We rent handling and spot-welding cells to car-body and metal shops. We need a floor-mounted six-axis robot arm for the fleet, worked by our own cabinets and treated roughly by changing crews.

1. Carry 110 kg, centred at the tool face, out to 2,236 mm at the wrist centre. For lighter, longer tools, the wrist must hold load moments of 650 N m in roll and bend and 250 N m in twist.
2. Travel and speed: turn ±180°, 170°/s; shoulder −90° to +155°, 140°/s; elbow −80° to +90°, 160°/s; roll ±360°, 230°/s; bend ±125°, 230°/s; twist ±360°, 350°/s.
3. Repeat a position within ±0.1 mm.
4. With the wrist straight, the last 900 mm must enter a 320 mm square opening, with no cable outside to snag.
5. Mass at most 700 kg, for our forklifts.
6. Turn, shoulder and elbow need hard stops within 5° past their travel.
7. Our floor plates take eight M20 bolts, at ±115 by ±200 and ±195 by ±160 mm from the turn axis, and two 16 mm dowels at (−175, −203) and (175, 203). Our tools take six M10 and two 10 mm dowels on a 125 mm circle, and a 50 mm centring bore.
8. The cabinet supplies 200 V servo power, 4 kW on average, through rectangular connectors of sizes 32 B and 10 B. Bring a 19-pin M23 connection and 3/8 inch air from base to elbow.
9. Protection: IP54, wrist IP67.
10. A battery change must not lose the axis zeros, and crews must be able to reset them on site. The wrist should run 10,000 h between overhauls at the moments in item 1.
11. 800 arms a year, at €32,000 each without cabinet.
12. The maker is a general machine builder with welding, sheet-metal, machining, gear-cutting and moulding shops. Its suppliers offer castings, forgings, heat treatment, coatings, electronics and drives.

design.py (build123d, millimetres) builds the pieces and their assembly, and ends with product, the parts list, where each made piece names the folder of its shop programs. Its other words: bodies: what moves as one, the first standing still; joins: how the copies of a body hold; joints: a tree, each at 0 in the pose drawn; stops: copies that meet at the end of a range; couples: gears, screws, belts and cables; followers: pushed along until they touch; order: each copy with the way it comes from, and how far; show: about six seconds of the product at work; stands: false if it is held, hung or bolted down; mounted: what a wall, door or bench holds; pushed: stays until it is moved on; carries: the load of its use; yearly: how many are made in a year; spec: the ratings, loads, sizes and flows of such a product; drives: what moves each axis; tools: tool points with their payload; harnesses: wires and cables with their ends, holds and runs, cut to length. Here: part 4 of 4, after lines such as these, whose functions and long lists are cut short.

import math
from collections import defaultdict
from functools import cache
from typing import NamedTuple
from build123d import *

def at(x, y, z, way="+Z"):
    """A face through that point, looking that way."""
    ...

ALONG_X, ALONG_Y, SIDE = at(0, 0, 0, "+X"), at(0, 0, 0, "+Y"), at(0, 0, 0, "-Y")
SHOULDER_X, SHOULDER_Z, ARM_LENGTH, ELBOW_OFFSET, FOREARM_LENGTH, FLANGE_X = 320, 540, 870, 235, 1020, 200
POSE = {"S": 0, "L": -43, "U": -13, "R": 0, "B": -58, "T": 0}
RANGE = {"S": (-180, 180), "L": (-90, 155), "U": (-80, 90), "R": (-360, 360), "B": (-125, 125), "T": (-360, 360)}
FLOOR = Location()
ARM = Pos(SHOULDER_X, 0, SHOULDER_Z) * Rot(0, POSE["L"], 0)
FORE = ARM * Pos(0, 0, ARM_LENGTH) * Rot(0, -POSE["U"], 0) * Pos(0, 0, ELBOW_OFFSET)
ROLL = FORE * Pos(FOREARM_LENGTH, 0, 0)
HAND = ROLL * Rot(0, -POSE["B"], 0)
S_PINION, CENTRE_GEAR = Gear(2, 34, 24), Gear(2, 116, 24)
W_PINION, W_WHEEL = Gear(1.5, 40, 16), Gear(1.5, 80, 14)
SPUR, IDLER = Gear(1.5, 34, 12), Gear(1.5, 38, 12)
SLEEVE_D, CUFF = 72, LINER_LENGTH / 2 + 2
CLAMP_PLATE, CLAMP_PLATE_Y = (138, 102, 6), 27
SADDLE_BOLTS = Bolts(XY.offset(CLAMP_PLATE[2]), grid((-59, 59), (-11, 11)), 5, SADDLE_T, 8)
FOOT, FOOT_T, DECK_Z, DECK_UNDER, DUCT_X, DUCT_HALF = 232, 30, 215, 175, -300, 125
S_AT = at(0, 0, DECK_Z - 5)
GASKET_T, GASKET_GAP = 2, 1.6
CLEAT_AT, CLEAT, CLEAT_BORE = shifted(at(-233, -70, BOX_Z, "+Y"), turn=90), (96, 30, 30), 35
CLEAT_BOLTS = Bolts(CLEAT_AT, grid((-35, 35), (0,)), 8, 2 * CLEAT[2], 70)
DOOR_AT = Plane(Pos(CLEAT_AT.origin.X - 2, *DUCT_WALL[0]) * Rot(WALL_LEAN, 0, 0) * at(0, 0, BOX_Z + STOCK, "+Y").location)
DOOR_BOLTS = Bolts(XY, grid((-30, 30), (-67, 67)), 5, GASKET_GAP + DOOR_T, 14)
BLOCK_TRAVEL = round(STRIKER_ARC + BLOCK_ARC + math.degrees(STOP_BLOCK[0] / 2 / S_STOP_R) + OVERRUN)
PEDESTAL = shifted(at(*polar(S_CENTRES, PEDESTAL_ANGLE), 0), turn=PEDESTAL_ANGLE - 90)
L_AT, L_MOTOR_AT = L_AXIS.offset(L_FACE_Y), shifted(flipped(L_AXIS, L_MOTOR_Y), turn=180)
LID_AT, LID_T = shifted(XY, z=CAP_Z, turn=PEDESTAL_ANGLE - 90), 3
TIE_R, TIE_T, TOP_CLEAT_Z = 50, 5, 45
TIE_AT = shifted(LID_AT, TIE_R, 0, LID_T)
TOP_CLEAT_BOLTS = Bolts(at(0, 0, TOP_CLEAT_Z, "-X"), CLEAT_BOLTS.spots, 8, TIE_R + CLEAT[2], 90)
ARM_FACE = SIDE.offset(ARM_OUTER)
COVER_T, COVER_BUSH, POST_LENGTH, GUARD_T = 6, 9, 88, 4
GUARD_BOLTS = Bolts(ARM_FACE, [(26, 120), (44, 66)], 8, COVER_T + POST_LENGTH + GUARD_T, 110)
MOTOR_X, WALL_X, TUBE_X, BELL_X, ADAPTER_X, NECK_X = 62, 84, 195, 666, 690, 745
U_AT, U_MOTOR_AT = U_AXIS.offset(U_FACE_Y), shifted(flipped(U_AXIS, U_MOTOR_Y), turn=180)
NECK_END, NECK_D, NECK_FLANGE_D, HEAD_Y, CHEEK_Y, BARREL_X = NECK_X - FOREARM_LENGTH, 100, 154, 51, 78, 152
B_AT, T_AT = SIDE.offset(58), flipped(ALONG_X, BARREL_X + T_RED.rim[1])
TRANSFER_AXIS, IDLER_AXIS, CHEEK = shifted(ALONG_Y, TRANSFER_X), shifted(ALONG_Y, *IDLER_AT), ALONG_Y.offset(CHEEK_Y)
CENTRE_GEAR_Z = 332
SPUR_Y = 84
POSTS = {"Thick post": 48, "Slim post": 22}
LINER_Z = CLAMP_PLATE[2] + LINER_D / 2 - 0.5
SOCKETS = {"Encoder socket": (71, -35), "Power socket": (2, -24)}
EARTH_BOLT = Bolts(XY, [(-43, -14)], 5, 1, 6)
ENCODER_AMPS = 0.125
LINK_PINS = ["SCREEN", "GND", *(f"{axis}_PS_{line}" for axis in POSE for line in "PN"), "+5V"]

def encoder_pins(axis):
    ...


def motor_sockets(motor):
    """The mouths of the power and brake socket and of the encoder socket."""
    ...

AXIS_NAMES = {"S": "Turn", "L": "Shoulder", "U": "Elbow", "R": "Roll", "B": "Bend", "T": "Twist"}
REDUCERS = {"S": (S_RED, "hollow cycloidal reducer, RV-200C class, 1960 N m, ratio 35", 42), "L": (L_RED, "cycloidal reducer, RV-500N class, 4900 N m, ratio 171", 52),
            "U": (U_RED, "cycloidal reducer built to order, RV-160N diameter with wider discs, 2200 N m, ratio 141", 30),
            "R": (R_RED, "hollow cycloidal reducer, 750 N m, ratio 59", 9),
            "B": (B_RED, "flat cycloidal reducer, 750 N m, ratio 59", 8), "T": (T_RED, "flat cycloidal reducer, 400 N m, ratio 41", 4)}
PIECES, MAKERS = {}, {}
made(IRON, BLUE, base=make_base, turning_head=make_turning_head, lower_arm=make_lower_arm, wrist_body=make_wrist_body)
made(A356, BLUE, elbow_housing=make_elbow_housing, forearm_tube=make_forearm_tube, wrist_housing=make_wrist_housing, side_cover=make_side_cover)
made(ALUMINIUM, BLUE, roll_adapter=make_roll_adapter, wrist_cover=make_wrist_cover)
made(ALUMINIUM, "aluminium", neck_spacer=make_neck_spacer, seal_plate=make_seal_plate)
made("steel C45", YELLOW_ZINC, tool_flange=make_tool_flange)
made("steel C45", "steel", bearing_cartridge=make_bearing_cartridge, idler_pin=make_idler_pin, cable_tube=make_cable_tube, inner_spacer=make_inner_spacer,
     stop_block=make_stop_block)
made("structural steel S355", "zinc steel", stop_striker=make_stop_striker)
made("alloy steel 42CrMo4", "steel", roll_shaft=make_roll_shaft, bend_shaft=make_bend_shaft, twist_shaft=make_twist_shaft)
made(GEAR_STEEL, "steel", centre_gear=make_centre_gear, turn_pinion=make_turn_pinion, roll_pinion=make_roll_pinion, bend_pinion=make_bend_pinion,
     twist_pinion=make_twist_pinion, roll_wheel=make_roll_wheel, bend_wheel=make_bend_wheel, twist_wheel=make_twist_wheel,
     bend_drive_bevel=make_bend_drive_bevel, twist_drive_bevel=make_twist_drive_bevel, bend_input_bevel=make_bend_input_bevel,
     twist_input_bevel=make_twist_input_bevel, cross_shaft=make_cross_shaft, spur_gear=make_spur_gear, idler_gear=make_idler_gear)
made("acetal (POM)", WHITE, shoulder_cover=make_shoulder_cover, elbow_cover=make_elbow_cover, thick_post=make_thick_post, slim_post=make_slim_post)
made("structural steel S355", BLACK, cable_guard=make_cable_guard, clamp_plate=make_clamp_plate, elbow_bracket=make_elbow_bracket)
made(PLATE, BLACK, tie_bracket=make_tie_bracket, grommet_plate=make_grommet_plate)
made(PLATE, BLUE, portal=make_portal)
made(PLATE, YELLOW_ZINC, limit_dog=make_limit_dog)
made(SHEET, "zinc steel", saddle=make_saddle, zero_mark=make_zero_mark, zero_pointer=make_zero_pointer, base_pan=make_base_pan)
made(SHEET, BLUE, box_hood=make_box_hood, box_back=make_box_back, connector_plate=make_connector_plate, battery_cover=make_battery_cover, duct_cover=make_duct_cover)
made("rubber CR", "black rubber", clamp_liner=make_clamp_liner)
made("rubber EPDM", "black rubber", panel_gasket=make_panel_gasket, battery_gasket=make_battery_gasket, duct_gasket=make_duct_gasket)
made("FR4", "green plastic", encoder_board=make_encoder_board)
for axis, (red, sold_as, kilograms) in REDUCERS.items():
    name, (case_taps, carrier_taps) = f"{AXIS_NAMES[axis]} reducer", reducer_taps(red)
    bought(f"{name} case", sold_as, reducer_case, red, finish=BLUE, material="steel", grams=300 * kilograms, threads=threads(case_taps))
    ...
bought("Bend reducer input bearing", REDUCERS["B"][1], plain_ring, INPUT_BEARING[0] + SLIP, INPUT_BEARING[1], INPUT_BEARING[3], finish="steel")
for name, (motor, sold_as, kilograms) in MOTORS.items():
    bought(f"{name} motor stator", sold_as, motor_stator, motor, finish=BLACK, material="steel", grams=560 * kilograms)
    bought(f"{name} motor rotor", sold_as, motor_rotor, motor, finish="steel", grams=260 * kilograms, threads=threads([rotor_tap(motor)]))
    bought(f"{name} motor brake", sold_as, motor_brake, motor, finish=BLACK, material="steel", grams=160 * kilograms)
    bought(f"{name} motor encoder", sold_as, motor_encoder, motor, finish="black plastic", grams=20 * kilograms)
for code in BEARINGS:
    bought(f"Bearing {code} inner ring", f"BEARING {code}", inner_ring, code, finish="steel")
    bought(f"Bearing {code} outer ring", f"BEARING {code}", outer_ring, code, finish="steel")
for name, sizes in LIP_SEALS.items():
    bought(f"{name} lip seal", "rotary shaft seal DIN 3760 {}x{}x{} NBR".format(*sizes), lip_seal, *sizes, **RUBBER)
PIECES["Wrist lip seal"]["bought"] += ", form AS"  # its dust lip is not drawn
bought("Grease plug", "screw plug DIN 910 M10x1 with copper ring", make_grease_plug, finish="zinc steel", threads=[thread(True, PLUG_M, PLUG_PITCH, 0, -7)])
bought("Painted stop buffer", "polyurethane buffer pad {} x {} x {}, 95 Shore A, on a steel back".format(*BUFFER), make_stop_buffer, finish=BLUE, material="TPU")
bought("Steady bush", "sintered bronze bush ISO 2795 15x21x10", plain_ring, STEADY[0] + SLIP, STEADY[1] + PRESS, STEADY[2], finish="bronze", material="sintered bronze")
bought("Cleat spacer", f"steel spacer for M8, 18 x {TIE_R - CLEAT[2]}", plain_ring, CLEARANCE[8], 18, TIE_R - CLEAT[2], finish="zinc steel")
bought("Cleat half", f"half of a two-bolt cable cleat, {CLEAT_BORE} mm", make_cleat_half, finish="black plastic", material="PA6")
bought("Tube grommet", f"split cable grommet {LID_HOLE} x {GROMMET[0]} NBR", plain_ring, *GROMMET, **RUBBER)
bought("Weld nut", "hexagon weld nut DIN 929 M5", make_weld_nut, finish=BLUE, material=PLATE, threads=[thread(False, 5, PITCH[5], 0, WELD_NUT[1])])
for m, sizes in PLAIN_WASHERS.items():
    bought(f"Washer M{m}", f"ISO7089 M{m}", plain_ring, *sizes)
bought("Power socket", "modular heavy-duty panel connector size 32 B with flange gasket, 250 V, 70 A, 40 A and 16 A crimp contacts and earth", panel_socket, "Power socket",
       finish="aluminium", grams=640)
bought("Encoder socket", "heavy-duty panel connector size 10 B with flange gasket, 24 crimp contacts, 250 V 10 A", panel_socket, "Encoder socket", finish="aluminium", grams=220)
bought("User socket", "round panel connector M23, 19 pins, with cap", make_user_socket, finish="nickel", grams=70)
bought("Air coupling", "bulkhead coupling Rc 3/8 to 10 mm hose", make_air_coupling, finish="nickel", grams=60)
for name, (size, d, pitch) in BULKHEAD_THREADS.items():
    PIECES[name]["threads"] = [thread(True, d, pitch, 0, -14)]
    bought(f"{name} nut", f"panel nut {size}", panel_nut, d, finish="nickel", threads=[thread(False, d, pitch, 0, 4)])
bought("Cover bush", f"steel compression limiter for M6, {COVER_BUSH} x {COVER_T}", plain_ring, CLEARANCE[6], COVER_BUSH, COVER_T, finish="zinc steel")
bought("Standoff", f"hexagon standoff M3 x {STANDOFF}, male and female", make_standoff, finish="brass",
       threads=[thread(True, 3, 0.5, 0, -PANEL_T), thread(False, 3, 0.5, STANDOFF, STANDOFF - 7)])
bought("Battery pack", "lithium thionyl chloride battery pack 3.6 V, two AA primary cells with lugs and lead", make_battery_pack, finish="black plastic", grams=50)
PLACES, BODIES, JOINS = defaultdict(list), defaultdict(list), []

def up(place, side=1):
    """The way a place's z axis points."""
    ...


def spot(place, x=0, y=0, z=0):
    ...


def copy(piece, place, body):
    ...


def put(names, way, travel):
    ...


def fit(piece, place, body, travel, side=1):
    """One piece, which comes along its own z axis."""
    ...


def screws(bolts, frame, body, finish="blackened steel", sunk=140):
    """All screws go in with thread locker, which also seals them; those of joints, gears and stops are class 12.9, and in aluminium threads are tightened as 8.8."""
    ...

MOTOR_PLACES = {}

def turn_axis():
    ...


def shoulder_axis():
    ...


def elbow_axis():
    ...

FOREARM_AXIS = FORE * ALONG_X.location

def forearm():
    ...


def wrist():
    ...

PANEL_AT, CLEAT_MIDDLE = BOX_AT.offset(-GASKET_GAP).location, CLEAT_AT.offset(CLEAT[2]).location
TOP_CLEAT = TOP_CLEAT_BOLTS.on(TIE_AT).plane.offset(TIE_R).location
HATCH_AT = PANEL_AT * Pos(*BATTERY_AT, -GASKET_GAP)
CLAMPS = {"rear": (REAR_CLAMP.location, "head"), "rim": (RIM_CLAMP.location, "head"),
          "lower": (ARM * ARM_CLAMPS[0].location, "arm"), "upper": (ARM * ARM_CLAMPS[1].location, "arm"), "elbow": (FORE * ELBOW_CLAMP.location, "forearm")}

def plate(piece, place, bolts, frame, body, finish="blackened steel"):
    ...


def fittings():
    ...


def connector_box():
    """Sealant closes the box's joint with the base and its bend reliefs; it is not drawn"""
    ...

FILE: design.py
def dressing():
    face = ARM * ARM_FACE.location
    steps = [fit("Cleat half", CLEAT_MIDDLE, "base", 200), screws(CLEAT_BOLTS, FLOOR, "base"),
             fit("Duct gasket", DOOR_AT.offset((GASKET_GAP - GASKET_T) / 2).location, "base", 20),
             *plate("Duct cover", DOOR_AT.offset(GASKET_GAP).location, DOOR_BOLTS, DOOR_AT.location, "base", "zinc steel"),
             {"put": [copy("Tube grommet", LID_AT.location, "head")], "in_place": "opened"},
             put([copy("Cleat half", TOP_CLEAT * Rot(180, 0, 0), "head")], (0, 0, 1), 40),
             put([copy("Cleat spacer", TOP_CLEAT * Pos(x, y, -TIE_R), "head") for x, y in CLEAT_BOLTS.spots], (0, 0, 1), 40),
             fit("Cleat half", TOP_CLEAT, "head", 40), screws(TOP_CLEAT_BOLTS, TIE_AT.location, "head", sunk=10)]
    JOINS.append(["Tube grommet-1", "Grommet plate-1", "press"])
    for place, body in CLAMPS.values():
        steps += [*(put([copy("Clamp liner", place * Pos(0, 0, LINER_Z) * Rot(0, turn, 0), body)], up(place), 50) for turn in (0, 180)),
                  fit("Saddle", place * Pos(0, 0, CLAMP_PLATE[2]), body, 95), screws(SADDLE_BOLTS, place, body, "zinc steel", 10)]
    return [*steps, put([copy(name, face * Pos(x, y, COVER_T), "arm") for name, (x, y) in zip(POSTS, GUARD_BOLTS.spots)], up(face), 30),
            *plate("Cable guard", face * Pos(0, 0, COVER_T + POST_LENGTH), GUARD_BOLTS, ARM, "arm", "zinc steel")]


ORDER = [*turn_axis(), *shoulder_axis(), *elbow_axis(), *forearm(), *wrist(), *fittings(), *connector_box(), *dressing()]


def copies(piece):
    maker, *sizes = MAKERS[piece]
    shape = maker(*sizes)
    return [place * shape for place in PLACES[piece]]


# ---------------------------------------------------------------- joints, gearing and drives
def hinge(name, on, moves, place, side=1):
    joint = {"name": name, "type": "hinge", "on": on, "moves": moves, "at": place.position, "axis": up(place, side)}
    return {**joint, "range": [end - POSE[name] for end in RANGE[name]]} if name in RANGE else joint


def geared(follows, drive, ratio, *between):
    return {"follows": follows, "drive": drive, "ratio": ratio, "between": between}


def reduced(follows, axis, sign):
    name = AXIS_NAMES[axis]
    return {**geared(follows, axis, sign * REDUCERS[axis][0].ratio, f"{name} reducer input-1", f"{name} reducer {'input bearing' if axis == 'B' else 'carrier'}-1"),
            "unit": True}


BEND_AXIS, TWIST_AXIS = HAND * ALONG_Y.location, HAND * ALONG_X.offset(BARREL_X).location
JOINTS = [
    hinge("S", "base", "head", S_AT.offset(50).location), hinge("L", "head", "arm", L_AT.offset(50).location),
    hinge("U", "arm", "forearm", FORE * U_AT.offset(50).location, -1), hinge("R", "forearm", "wrist", FOREARM_AXIS * Pos(0, 0, BELL_X)),
    hinge("B", "wrist", "hand", BEND_AXIS, -1), hinge("T", "hand", "flange", TWIST_AXIS),
    *(hinge(name, on, name, place) for name, on, place in [
        ("centre gear", "head", Pos(0, 0, CENTRE_GEAR_Z)), ("R shaft", "forearm", FOREARM_AXIS * Pos(0, 0, TUBE_X)),
        ("B shaft", "wrist", FOREARM_AXIS * Pos(0, 0, NECK_X)), ("T shaft", "wrist", FOREARM_AXIS * Pos(0, 0, NECK_X)),
        ("B input", "wrist", ROLL * B_AT.location), ("cross shaft", "wrist", BEND_AXIS * Pos(0, 0, HEAD_Y)),
        ("idler", "hand", HAND * IDLER_AXIS.offset(SPUR_Y).location), ("transfer shaft", "hand", HAND * TRANSFER_AXIS.offset(HEAD_Y).location),
        ("T input", "hand", TWIST_AXIS), *((f"{axis} rotor", "head" if axis in "SL" else "forearm", MOTOR_PLACES[axis][1]) for axis in POSE)]),
    {**hinge("stop block", "base", "stop block", Pos(0, 0, DECK_Z)), "range": [-BLOCK_TRAVEL, BLOCK_TRAVEL]}]
# The wrist is a differential: the B and T motors also turn their shafts once for each turn of R, and the T motor the cross shaft once for each of B.
COUPLES = [
    reduced("centre gear", "S", -1), reduced("L rotor", "L", 1), reduced("U rotor", "U", -1),
    reduced("R shaft", "R", -1), reduced("B input", "B", 1), reduced("T input", "T", -1),
    geared("S rotor", "centre gear", CENTRE_GEAR.teeth / S_PINION.teeth, "Turn pinion-1", "Centre gear-1"),
    geared("B shaft", "B input", 1, "Bend drive bevel-1", "Bend input bevel-1"),
    geared("transfer shaft", "T input", -1, "Cross shaft-2", "Twist input bevel-1"),
    geared("idler", "transfer shaft", -SPUR.teeth / IDLER.teeth, "Idler gear-1", "Spur gear-2"),
    geared("cross shaft", "idler", -IDLER.teeth / SPUR.teeth, "Spur gear-1", "Idler gear-1"),
    geared("T shaft", "cross shaft", 1, "Twist drive bevel-1", "Cross shaft-1"),
    *(geared(f"{axis} rotor", f"{axis} shaft", -W_WHEEL.teeth / W_PINION.teeth, f"{AXIS_NAMES[axis]} pinion-1", f"{AXIS_NAMES[axis]} wheel-1") for axis in "RBT")]
# Rated and peak torque at the joint in N m, speed in degrees a second. The torques are the reducers'; the motors reach them at an efficiency of 0.85 or less.
# The controller ends every range; stops stand 2 degrees past both ends of S, L and U.
# At full load and reach it holds L to 3 rad/s2, which keeps the S reducer's bearings under their 8820 N m; they bear twice that in an emergency stop.
RATINGS = {"S": (1960, 4900, 170), "L": (4900, 12250, 140), "U": (2200, 5400, 160), "R": (750, 1800, 230), "B": (750, 1800, 230), "T": (400, 1000, 350)}
# The T motor turns with R as well as with B
DRIVES = [{"joint": axis, "by": MOTOR_PLACES[axis][2][::3], "rated": rated, "peak": peak, "speed": speed, "brake": True,
           **({"with": {"B": "R", "T": "B"}[axis]} if axis in "BT" else {})} for axis, (rated, peak, speed) in RATINGS.items()]

# ---------------------------------------------------------------- wiring
# The controller stands in a cabinet of its own, and feeds these rails through the connector box:
#   motors    six servo amplifiers, 3 x 200 V; S 27 A, L 46 A, U 24 A, R, B and T 13 A rms at rated torque, 185 V back EMF at most at top speed:
#             power socket, four wires to each stator
#   brakes    six 24 V outputs, 1 A each: power socket, two wires to each motor's plug; a brake holds when its output is off
#   encoders  5 V, 0.75 A in all, and six serial pairs: encoder socket, link, encoder board, one screened cable to each encoder;
#             each screen has a pin at both ends, and goes from the board to the earthed plate and to the cabinet
#   backup    3.6 V from the battery pack, through the board's diodes, to each encoder's turn counter
#   user      19 cores of 24 V, 2 A each, and air at 5 bar, from the connector box to the portal on the elbow
#   stop      the stop buttons on cabinet and pendant open the amplifiers' contactors and drop all six brake outputs
# Motor leads are loose fine-stranded PTFE wires, which bear the twist of the S axis and the heat of the bundle: mm2, amps
POWER_WIRES = {"S": (10, 27), "L": (16, 46), "U": (10, 24), "R": (2.5, 13), "B": (2.5, 13), "T": (2.5, 13)}
SLEEVE = f"grey sleeve {SLEEVE_D}"
THROUGH = {"rear": -1, "rim": -1, "lower": 1, "upper": -1, "elbow": 1}  # the way the harness passes each clamp, along its y axis
ENCODER_BOARD = "Encoder board-1"


def mouth(on, by, place, **words):
    return {"on": on, "by": by, "at": place.position, "out": up(place), **words}


def insert(name, pins):
    """The crimp contacts at the back of a socket in the connector plate."""
    # The power socket's two frames take eight modules: two of 2 x 70 A for L, three of 3 x 40 A for S and U, three of 8 x 16 A for wrist motors and brakes.
    return mouth("Connector plate-1", f"heavy-duty {pins}", PANEL_AT * Pos(*SOCKETS[name], 14), drawn=f"{name}-1", fitted_in_place=True, amps=70 if pins > 24 else 10)


def motor_ends(axis):
    motor, place, (stator, brake, encoder, _) = MOTOR_PLACES[axis]
    power, signal = (place * socket.location for socket in motor_sockets(motor))
    exits = {"S": -PEDESTAL.y_dir, "L": (0, 1, 0), "U": up(FORE)}
    coded = {"keyed": f"coded shell and marker {axis}", "fitted_in_place": True}
    return {f"{axis} power": mouth(stator, "M40 6", power, exit=exits[axis], **coded) if axis in exits else mouth(brake, "M17 6", power, **coded),
            f"{axis} encoder": mouth(encoder, "M12 8", signal, **coded),
            f"{axis} port": {"board": ENCODER_BOARD, "ref": f"J{list(POSE).index(axis) + 1}", "keyed": f"marker {axis} and stepped lengths"}}


def motor_cores(axis):
    """Net, pin in the power socket, pin at the motor, colour and size, amps."""
    (mm2, amps), first = POWER_WIRES[axis], 6 * list(POSE).index(axis)
    cores = [*((f"{axis}_{phase}", f"{colour} {mm2} mm2", amps) for phase, colour in zip("UVW", ("red", "white", "blue"))), ("PE", f"green-yellow {mm2} mm2", 0),
             (f"{axis}_BRAKE", "brown 0.75 mm2", 1), (f"{axis}_BRAKE_RETURN", "black 0.75 mm2", 1)]
    return [[net, str(first + k), str(k), *rest] for k, (net, *rest) in enumerate(cores, 1)]


def encoder_cable(axis):
    signals = zip(encoder_pins(axis), ("red", "black", "blue", "white", "orange", "grey", "green"), (ENCODER_AMPS, ENCODER_AMPS, 0.02, 0.02, 0.001, 0.001, 0))
    return {"kind": "7x0.25 screened torsion robot cable, three twisted pairs and a drain wire", "d": 6, "from": f"{axis} port", "to": f"{axis} encoder",
            "cores": [[net, str(k), str(k), *rest] for k, (net, *rest) in enumerate(signals, 1)]}


def led(frame, *points):
    return [spot(frame, *point) for point in points]


def sleeved(*via):
    return {"via": via, "cover": "sleeve"}


def tail(name, number, by, depth):
    return mouth(f"{name}-{number}", by, PLACES[name][number - 1] * Pos(0, 0, -depth) * Rot(180, 0, 0))


ARM_HARNESS = {
    "name": "Arm", "after": "@box",
    "ends": {"power": insert("Power socket", 37), **{name: end for axis in POSE for name, end in motor_ends(axis).items()},
             "earth": {"on": "Plated screw M5x6-1", "by": "ring M5", "at": spot(PANEL_AT, *EARTH_BOLT.spots[0]), "out": (0, 0, -1), "row": up(PANEL_AT)},
             "user in": tail("User socket", 2, "mould", 14), "user out": tail("User socket", 1, "mould", 14),
             "air in": tail("Air coupling", 2, "fitting", 18), "air out": tail("Air coupling", 1, "fitting", 18)},
    "holds": {**{name: {"by": f"Clamp liner-{2 * k}", "at": spot(place, 0, 0, LINER_Z), "along": Plane(place).y_dir, "after": f"Saddle-{k}"}
                 for k, (name, (place, _)) in enumerate(CLAMPS.items(), 1)},
              **{f"{name} {end}": {"at": spot(place, 0, side * THROUGH[name] * CUFF, LINER_Z), "along": Plane(place).y_dir}
                 for name, (place, _) in CLAMPS.items() for end, side in (("in", -1), ("out", 1))},
              "cleat": {"by": "Cleat half-2", "at": CLEAT_MIDDLE.position, "along": (1, 0, 0), "after": "Cleat half-2"},
              "top": {"by": "Cleat half-4", "at": TOP_CLEAT.position, "along": (0, 0, 1), "after": "Cleat half-4"},
              "cuff": {"at": spot(TOP_CLEAT) + (0, 0, CLEAT[1]), "along": (0, 0, 1)}, "arch": {"at": (0, 90, 538), "along": (0, 1, 0)},
              "crown": {"tie": "Portal-1", "at": spot(FORE, 118, -35, 190), "along": Plane(FORE * Rot(12, 0, -12)).y_dir},
              "back": {"at": spot(FORE, -120, 66, 110), "along": up(FORE * Rot(0, -120, 0))}},

    "runs": [
        # Service loops: the connector plate comes out 100 mm with the cleat shut
        sleeved("power", 290, (-365, -10, 55), (-345, -70, 50), (-325, -80, 105), (-285, -48, 113), "cleat"), ["user in", 195, (-325, 20, 92), (-295, -28, 104), "cleat"],
        ["air in", 194, (-328, 25, 124), (-305, -22, 112), "cleat"],
        *([f"{axis} port", length, "cleat"] for axis, length in zip(POSE, (280, 285, 290, 295, 305, 315))),
        ["earth", 150, *led(PANEL_AT, (-43, -56, 20), (-22, -45, 50)), "power"],
        {"via": ["cleat", 1050, (-130, -60, 90), (-30, -125, 55), (90, -90, 45), (120, 20, 45), (40, 105, 45), (-40, 65, 55), (-10, 8, 120), (0, 0, 200), (0, 0, 380), "top"],
         "cover": "grey sleeve"},
        ["top", CLEAT[1], "cuff"], *([f"{name} in", CUFF, name, CUFF, f"{name} out"] for name in CLAMPS),
        *({"via": via, "cover": SLEEVE} for via in [
            ["cuff", 133, (0, 26, 522), "arch", 458, (-25, 178, 470), (-90, 205, 385), (-195, 200, 352), (-262, 145, 350), "rear in"],
            ["rear out", 390, (-295, -40, 348), (-245, -148, 345), "rim in"],
            ["rim out", 610, (137, -250, 340), (255, -256, 446), *led(ARM, (-28, -258, 110)), "lower in"],
            ["lower out", 352, "upper in"], ["upper out", 412, *led(ARM, (-50, -258, 850)), "elbow in"],
            ["elbow out", 262, *led(FORE, (52, -189, 108), (94, -119, 168)), "crown"]]),
        sleeved("arch", 156, (-10, 160, 545), "S power"), ["arch", 298, (-5, 160, 570), (-45, 200, 630), (-102, 180, 652), "S encoder"],
        sleeved("arch", 275, (25, 170, 535), (110, 180, 540), "L power"), ["arch", 280, (35, 165, 545), (130, 180, 548), "L encoder"],
        ["crown", 98, "user out"], ["crown", 90, "air out"],
        {"via": ["crown", 340, *led(FORE, (80, 28, 198), (0, 72, 168)), "back"], "cover": "sleeve"},
        *(sleeved("back", length, *led(FORE, *points), end) for end, (length, *points) in {
            "T power": [185, (-200, 35, 50)], "T encoder": [205, (-215, 50, 80)], "R power": [180, (-200, 72, 45)], "R encoder": [240, (-222, 70, 15)],
            "B power": [270, (-215, -10, 40)], "B encoder": [310, (-235, -10, 10)], "U power": [390, (-215, 44, 0), (-195, 34, -130)],
            "U encoder": [485, (-220, 100, 0), (-195, 117, -190)]}.items())],
    "wires": [["PE", "power.37", "earth.1", "6 mm2 green-yellow flex"],
              *([net, f"power.{a}", f"{axis} power.{b}", f"{size} PTFE torsion flex 600 V", amps] for axis in POSE for net, a, b, size, amps in motor_cores(axis))],
    "cables": [*(encoder_cable(axis) for axis in POSE),
               *[{"kind": "6x0.5 torsion robot cable", "d": 6, "from": "user in", "to": "user out", "amps": 2}] * 2,
               {"kind": "7x0.5 torsion robot cable", "d": 6, "from": "user in", "to": "user out", "amps": 2},
               {"kind": "PU hose 10x6.5, torsion grade", "d": 10, "from": "air in", "to": "air out"}]}
ENCODER_LINK = {
    "name": "Encoder link", "after": "Encoder socket-1",
    "ends": {"socket": insert("Encoder socket", 24), "board": {"board": ENCODER_BOARD, "ref": "J7"}},
    "runs": [["socket", 205, *led(PANEL_AT, (64, -26, 70), (8, 30, 72)), "board"]],
    "cables": [{"kind": "15x0.25 screened cable, seven twisted pairs and a drain wire", "d": 7.5, "from": "socket", "to": "board",
                "cores": [[net, str(k), str(k), {"GND": "black", "+5V": "red", "SCREEN": "green"}.get(net, "blue" if net[-1] == "P" else "white"),
                           6 * ENCODER_AMPS if net in ("GND", "+5V") else 0.02] for k, net in enumerate(LINK_PINS, 1)]}]}
BATTERY_LEAD = {
    "name": "Battery lead", "after": "@panel",
    "ends": {"pack": mouth("Battery pack-1", "lead", HATCH_AT * at(0, 27, 2, "+Y").location), "board": {"board": ENCODER_BOARD, "ref": "J8"}},
    "runs": [["pack", 140, *led(PANEL_AT, (-64, 22, 6), (-60, 55, 10), (-68, 58, 10), (-68, 18, 8)), "board"]],
    "wires": [["CELL1", "pack.1", "board.1", "AWG24 red", 0.01], ["GND", "pack.2", "board.2", "AWG24 black", 0.01]]}
HARNESSES = [ARM_HARNESS, ENCODER_LINK, BATTERY_LEAD]

if __name__ == "__main__":
    assembly = Compound(children=[
        *copies("Base"),  # Base
        *copies("Turning head"),  # Turning head
        *copies("Lower arm"),  # Lower arm
        *copies("Wrist body"),  # Wrist body
        *copies("Elbow housing"),  # Elbow housing
        *copies("Forearm tube"),  # Forearm tube
        *copies("Wrist housing"),  # Wrist housing
        *copies("Side cover"),  # Side cover
        *copies("Roll adapter"),  # Roll adapter
        *copies("Wrist cover"),  # Wrist cover
        *copies("Neck spacer"),  # Neck spacer
        *copies("Seal plate"),  # Seal plate
        *copies("Tool flange"),  # Tool flange
        *copies("Bearing cartridge"),  # Bearing cartridge
        *copies("Idler pin"),  # Idler pin
        *copies("Cable tube"),  # Cable tube
        *copies("Inner spacer"),  # Inner spacer
        *copies("Stop block"),  # Stop block
        *copies("Stop striker"),  # Stop striker
        *copies("Roll shaft"),  # Roll shaft
        *copies("Bend shaft"),  # Bend shaft
        *copies("Twist shaft"),  # Twist shaft
        *copies("Centre gear"),  # Centre gear
        *copies("Turn pinion"),  # Turn pinion
        *copies("Roll pinion"),  # Roll pinion
        *copies("Bend pinion"),  # Bend pinion
        *copies("Twist pinion"),  # Twist pinion
        *copies("Roll wheel"),  # Roll wheel
        *copies("Bend wheel"),  # Bend wheel
        *copies("Twist wheel"),  # Twist wheel
        *copies("Bend drive bevel"),  # Bend drive bevel
        *copies("Twist drive bevel"),  # Twist drive bevel
        *copies("Bend input bevel"),  # Bend input bevel
        *copies("Twist input bevel"),  # Twist input bevel
        *copies("Cross shaft"),  # Cross shaft
        *copies("Spur gear"),  # Spur gear
        *copies("Idler gear"),  # Idler gear
        *copies("Shoulder cover"),  # Shoulder cover
        *copies("Elbow cover"),  # Elbow cover
        *copies("Thick post"),  # Thick post
        *copies("Slim post"),  # Slim post
        *copies("Cable guard"),  # Cable guard
        *copies("Clamp plate"),  # Clamp plate
        *copies("Elbow bracket"),  # Elbow bracket
        *copies("Tie bracket"),  # Tie bracket
        *copies("Grommet plate"),  # Grommet plate
        *copies("Portal"),  # Portal
        *copies("Limit dog"),  # Limit dog
        *copies("Saddle"),  # Saddle
        *copies("Zero mark"),  # Zero mark
        *copies("Zero pointer"),  # Zero pointer
        *copies("Base pan"),  # Base pan
        *copies("Box hood"),  # Box hood
        *copies("Box back"),  # Box back
        *copies("Connector plate"),  # Connector plate
        *copies("Battery cover"),  # Battery cover
        *copies("Duct cover"),  # Duct cover
        *copies("Clamp liner"),  # Clamp liner
        *copies("Panel gasket"),  # Panel gasket
        *copies("Battery gasket"),  # Battery gasket
        *copies("Duct gasket"),  # Duct gasket
        *copies("Encoder board"),  # Encoder board
        *copies("Turn reducer case"),  # Turn reducer case
        *copies("Turn reducer carrier"),  # Turn reducer carrier
        *copies("Turn reducer input"),  # Turn reducer input
        *copies("Turn reducer main bearing"),  # Turn reducer main bearing
        *copies("Turn reducer disc"),  # Turn reducer disc
        *copies("Turn reducer crank"),  # Turn reducer crank
        *copies("Shoulder reducer case"),  # Shoulder reducer case
        *copies("Shoulder reducer carrier"),  # Shoulder reducer carrier
        *copies("Shoulder reducer input"),  # Shoulder reducer input
        *copies("Shoulder reducer main bearing"),  # Shoulder reducer main bearing
        *copies("Shoulder reducer disc"),  # Shoulder reducer disc
        *copies("Shoulder reducer crank"),  # Shoulder reducer crank
        *copies("Elbow reducer case"),  # Elbow reducer case
        *copies("Elbow reducer carrier"),  # Elbow reducer carrier
        *copies("Elbow reducer input"),  # Elbow reducer input
        *copies("Elbow reducer main bearing"),  # Elbow reducer main bearing
        *copies("Elbow reducer disc"),  # Elbow reducer disc
        *copies("Elbow reducer crank"),  # Elbow reducer crank
        *copies("Roll reducer case"),  # Roll reducer case
        *copies("Roll reducer carrier"),  # Roll reducer carrier
        *copies("Roll reducer input"),  # Roll reducer input
        *copies("Roll reducer main bearing"),  # Roll reducer main bearing
        *copies("Bend reducer case"),  # Bend reducer case
        *copies("Bend reducer carrier"),  # Bend reducer carrier
        *copies("Bend reducer input"),  # Bend reducer input
        *copies("Bend reducer main bearing"),  # Bend reducer main bearing
        *copies("Twist reducer case"),  # Twist reducer case
        *copies("Twist reducer carrier"),  # Twist reducer carrier
        *copies("Twist reducer input"),  # Twist reducer input
        *copies("Twist reducer main bearing"),  # Twist reducer main bearing
        *copies("Bend reducer input bearing"),  # Bend reducer input bearing
        *copies("Turn motor stator"),  # Turn motor stator
        *copies("Turn motor rotor"),  # Turn motor rotor
        *copies("Turn motor brake"),  # Turn motor brake
        *copies("Turn motor encoder"),  # Turn motor encoder
        *copies("Shoulder motor stator"),  # Shoulder motor stator
        *copies("Shoulder motor rotor"),  # Shoulder motor rotor
        *copies("Shoulder motor brake"),  # Shoulder motor brake
        *copies("Shoulder motor encoder"),  # Shoulder motor encoder
        *copies("Elbow motor stator"),  # Elbow motor stator
        *copies("Elbow motor rotor"),  # Elbow motor rotor
        *copies("Elbow motor brake"),  # Elbow motor brake
        *copies("Elbow motor encoder"),  # Elbow motor encoder
        *copies("Wrist motor stator"),  # Wrist motor stator
        *copies("Wrist motor rotor"),  # Wrist motor rotor
        *copies("Wrist motor brake"),  # Wrist motor brake
        *copies("Wrist motor encoder"),  # Wrist motor encoder
        *copies("Bearing 6002 inner ring"),  # Bearing 6002 inner ring
        *copies("Bearing 6002 outer ring"),  # Bearing 6002 outer ring
        *copies("Bearing 6201 inner ring"),  # Bearing 6201 inner ring
        *copies("Bearing 6201 outer ring"),  # Bearing 6201 outer ring
        *copies("Bearing 6804 inner ring"),  # Bearing 6804 inner ring
        *copies("Bearing 6804 outer ring"),  # Bearing 6804 outer ring
        *copies("Bearing 6805 inner ring"),  # Bearing 6805 inner ring
        *copies("Bearing 6805 outer ring"),  # Bearing 6805 outer ring
        *copies("Bearing 6905 inner ring"),  # Bearing 6905 inner ring
        *copies("Bearing 6905 outer ring"),  # Bearing 6905 outer ring
        *copies("Bearing 6006 inner ring"),  # Bearing 6006 inner ring
        *copies("Bearing 6006 outer ring"),  # Bearing 6006 outer ring
        *copies("Bearing 6809 inner ring"),  # Bearing 6809 inner ring
        *copies("Bearing 6809 outer ring"),  # Bearing 6809 outer ring
        *copies("Bearing 6911 inner ring"),  # Bearing 6911 inner ring
        *copies("Bearing 6911 outer ring"),  # Bearing 6911 outer ring
        *copies("Bearing 6912 inner ring"),  # Bearing 6912 inner ring
        *copies("Bearing 6912 outer ring"),  # Bearing 6912 outer ring
        *copies("Bearing 6814 inner ring"),  # Bearing 6814 inner ring
        *copies("Bearing 6814 outer ring"),  # Bearing 6814 outer ring
        *copies("Bearing 6822 inner ring"),  # Bearing 6822 inner ring
        *copies("Bearing 6822 outer ring"),  # Bearing 6822 outer ring
        *copies("Head lip seal"),  # Head lip seal
        *copies("Roll shaft lip seal"),  # Roll shaft lip seal
        *copies("Inner lip seal"),  # Inner lip seal
        *copies("Bend shaft lip seal"),  # Bend shaft lip seal
        *copies("Wrist lip seal"),  # Wrist lip seal
        *copies("Grease plug"),  # Grease plug
        *copies("Painted stop buffer"),  # Painted stop buffer
        *copies("Steady bush"),  # Steady bush
        *copies("Cleat spacer"),  # Cleat spacer
        *copies("Cleat half"),  # Cleat half
        *copies("Tube grommet"),  # Tube grommet
        *copies("Weld nut"),  # Weld nut
        *copies("Washer M6"),  # Washer M6
        *copies("Washer M8"),  # Washer M8
        *copies("Washer M10"),  # Washer M10
        *copies("Power socket"),  # Power socket
        *copies("Encoder socket"),  # Encoder socket
        *copies("User socket"),  # User socket
        *copies("Air coupling"),  # Air coupling
        *copies("User socket nut"),  # User socket nut
        *copies("Air coupling nut"),  # Air coupling nut
        *copies("Cover bush"),  # Cover bush
        *copies("Standoff"),  # Standoff
        *copies("Battery pack"),  # Battery pack
        *copies("Plated screw M6x12"),  # Plated screw M6x12
        *copies("Plated screw M8x12"),  # Plated screw M8x12
        *copies("O-ring 96.3x2"),  # O-ring 96.3x2
        *copies("Dowel pin 8x16"),  # Dowel pin 8x16
        *copies("O-ring 286.4x2"),  # O-ring 286.4x2
        *copies("O-ring 222x2"),  # O-ring 222x2
        *copies("O-ring 14x2"),  # O-ring 14x2
        *copies("Cap screw M12x35"),  # Cap screw M12x35
        *copies("Cap screw M16x95"),  # Cap screw M16x95
        *copies("Cap screw M8x25"),  # Cap screw M8x25
        *copies("Painted screw M12x50"),  # Painted screw M12x50
        *copies("O-ring 110.7x2"),  # O-ring 110.7x2
        *copies("End washer M12"),  # End washer M12
        *copies("Cap screw M12x50"),  # Cap screw M12x50
        *copies("Plated screw M12x35"),  # Plated screw M12x35
        *copies("Painted screw M8x12"),  # Painted screw M8x12
        *copies("Painted screw M12x16"),  # Painted screw M12x16
        *copies("Painted screw M5x14"),  # Painted screw M5x14
        *copies("O-ring 280.4x2"),  # O-ring 280.4x2
        *copies("O-ring 170x2"),  # O-ring 170x2
        *copies("Cap screw M10x65"),  # Cap screw M10x65
        *copies("Cap screw M12x25"),  # Cap screw M12x25
        *copies("O-ring 200.4x2"),  # O-ring 200.4x2
        *copies("O-ring 110x2"),  # O-ring 110x2
        *copies("Cap screw M10x40"),  # Cap screw M10x40
        *copies("Cap screw M12x30"),  # Cap screw M12x30
        *copies("Key 5x5x25"),  # Key 5x5x25
        *copies("Key 8x5x22"),  # Key 8x5x22
        *copies("O-ring 169.7x2"),  # O-ring 169.7x2
        *copies("Painted screw M10x40"),  # Painted screw M10x40
        *copies("O-ring 106.4x2"),  # O-ring 106.4x2
        *copies("End washer M8"),  # End washer M8
        *copies("Cap screw M8x50"),  # Cap screw M8x50
        *copies("Plated screw M8x25"),  # Plated screw M8x25
        *copies("Cap screw M8x20"),  # Cap screw M8x20
        *copies("O-ring 146.4x2"),  # O-ring 146.4x2
        *copies("O-ring 75x2"),  # O-ring 75x2
        *copies("Painted screw M8x35"),  # Painted screw M8x35
        *copies("Dowel pin 6x12"),  # Dowel pin 6x12
        *copies("O-ring 79.7x2"),  # O-ring 79.7x2
        *copies("Cap screw M8x35"),  # Cap screw M8x35
        *copies("Shim 25x30"),  # Shim 25x30
        *copies("Shim 55x62"),  # Shim 55x62
        *copies("Shim 71x79"),  # Shim 71x79
        *copies("Cap screw M8x16"),  # Cap screw M8x16
        *copies("Cap screw M8x65"),  # Cap screw M8x65
        *copies("Painted screw M6x35"),  # Painted screw M6x35
        *copies("Shim 15x20"),  # Shim 15x20
        *copies("Cap screw M5x30"),  # Cap screw M5x30
        *copies("End washer M6"),  # End washer M6
        *copies("Cap screw M6x12"),  # Cap screw M6x12
        *copies("Cap screw M6x35"),  # Cap screw M6x35
        *copies("O-ring 122.4x2"),  # O-ring 122.4x2
        *copies("O-ring 45x2"),  # O-ring 45x2
        *copies("Painted screw M6x25"),  # Painted screw M6x25
        *copies("Painted screw M8x30"),  # Painted screw M8x30
        *copies("Plated screw M6x16"),  # Plated screw M6x16
        *copies("Cap screw M6x16"),  # Cap screw M6x16
        *copies("Plated screw M4x6"),  # Plated screw M4x6
        *copies("Plated screw M3x6"),  # Plated screw M3x6
        *copies("Plated screw M5x6"),  # Plated screw M5x6
        *copies("Plated screw M4x10"),  # Plated screw M4x10
        *copies("Plated screw M5x10"),  # Plated screw M5x10
        *copies("Plated screw M5x14"),  # Plated screw M5x14
        *copies("Cap screw M8x70"),  # Cap screw M8x70
        *copies("Cap screw M8x90"),  # Cap screw M8x90
        *copies("Plated screw M5x8"),  # Plated screw M5x8
        *copies("Plated screw M8x110"),  # Plated screw M8x110
    ])

product = {
    "name": "Six-axis industrial robot arm, 110 kg, 2236 mm reach",
    "yearly": 800,
    "pieces": PIECES,
    "bodies": BODIES,
    "joins": JOINS,
    "joints": JOINTS,
    "couples": COUPLES,
    "followers": [{"joint": "stop block", "between": ["Stop block-1", "Stop striker-1"], "pushed": True}],
    "stops": [{"joint": "stop block", "at": side * BLOCK_TRAVEL, "between": ["Stop block-1", "Base-1"]} for side in (-1, 1)],
    "drives": DRIVES,
    "tools": [{"on": "Tool flange-1", "at": spot(HAND, FLANGE_X), "payload_kg": 110}],
    "harnesses": HARNESSES,
    "order": ORDER,
    "show": [{"move": {"S": -45, "L": 75, "U": -10, "B": 23, "T": 90}, "seconds": 1.4},
             {"move": {"S": -20, "L": 40, "U": 15, "B": -20}, "seconds": 0.9},
             {"move": {"S": 60, "L": 55, "U": 30, "R": 90, "B": 110, "T": -180}, "seconds": 1.5},
             {"move": {"S": 80, "L": 85, "U": 0, "R": 0, "B": 23, "T": 180}, "seconds": 1.3},
             {"move": dict.fromkeys(POSE, 0), "seconds": 1.4}],
    "stands": False,
    "mounted": ["Base-1"],
    "carries": [{"on": ["Tool flange-1"], "newtons": 1080}],
    "spec": {"grams": 625000, "volts": 200, "watts": 4000, "ip": 54, "mates": [["Tool flange-1", "PCD 125"]]},
}
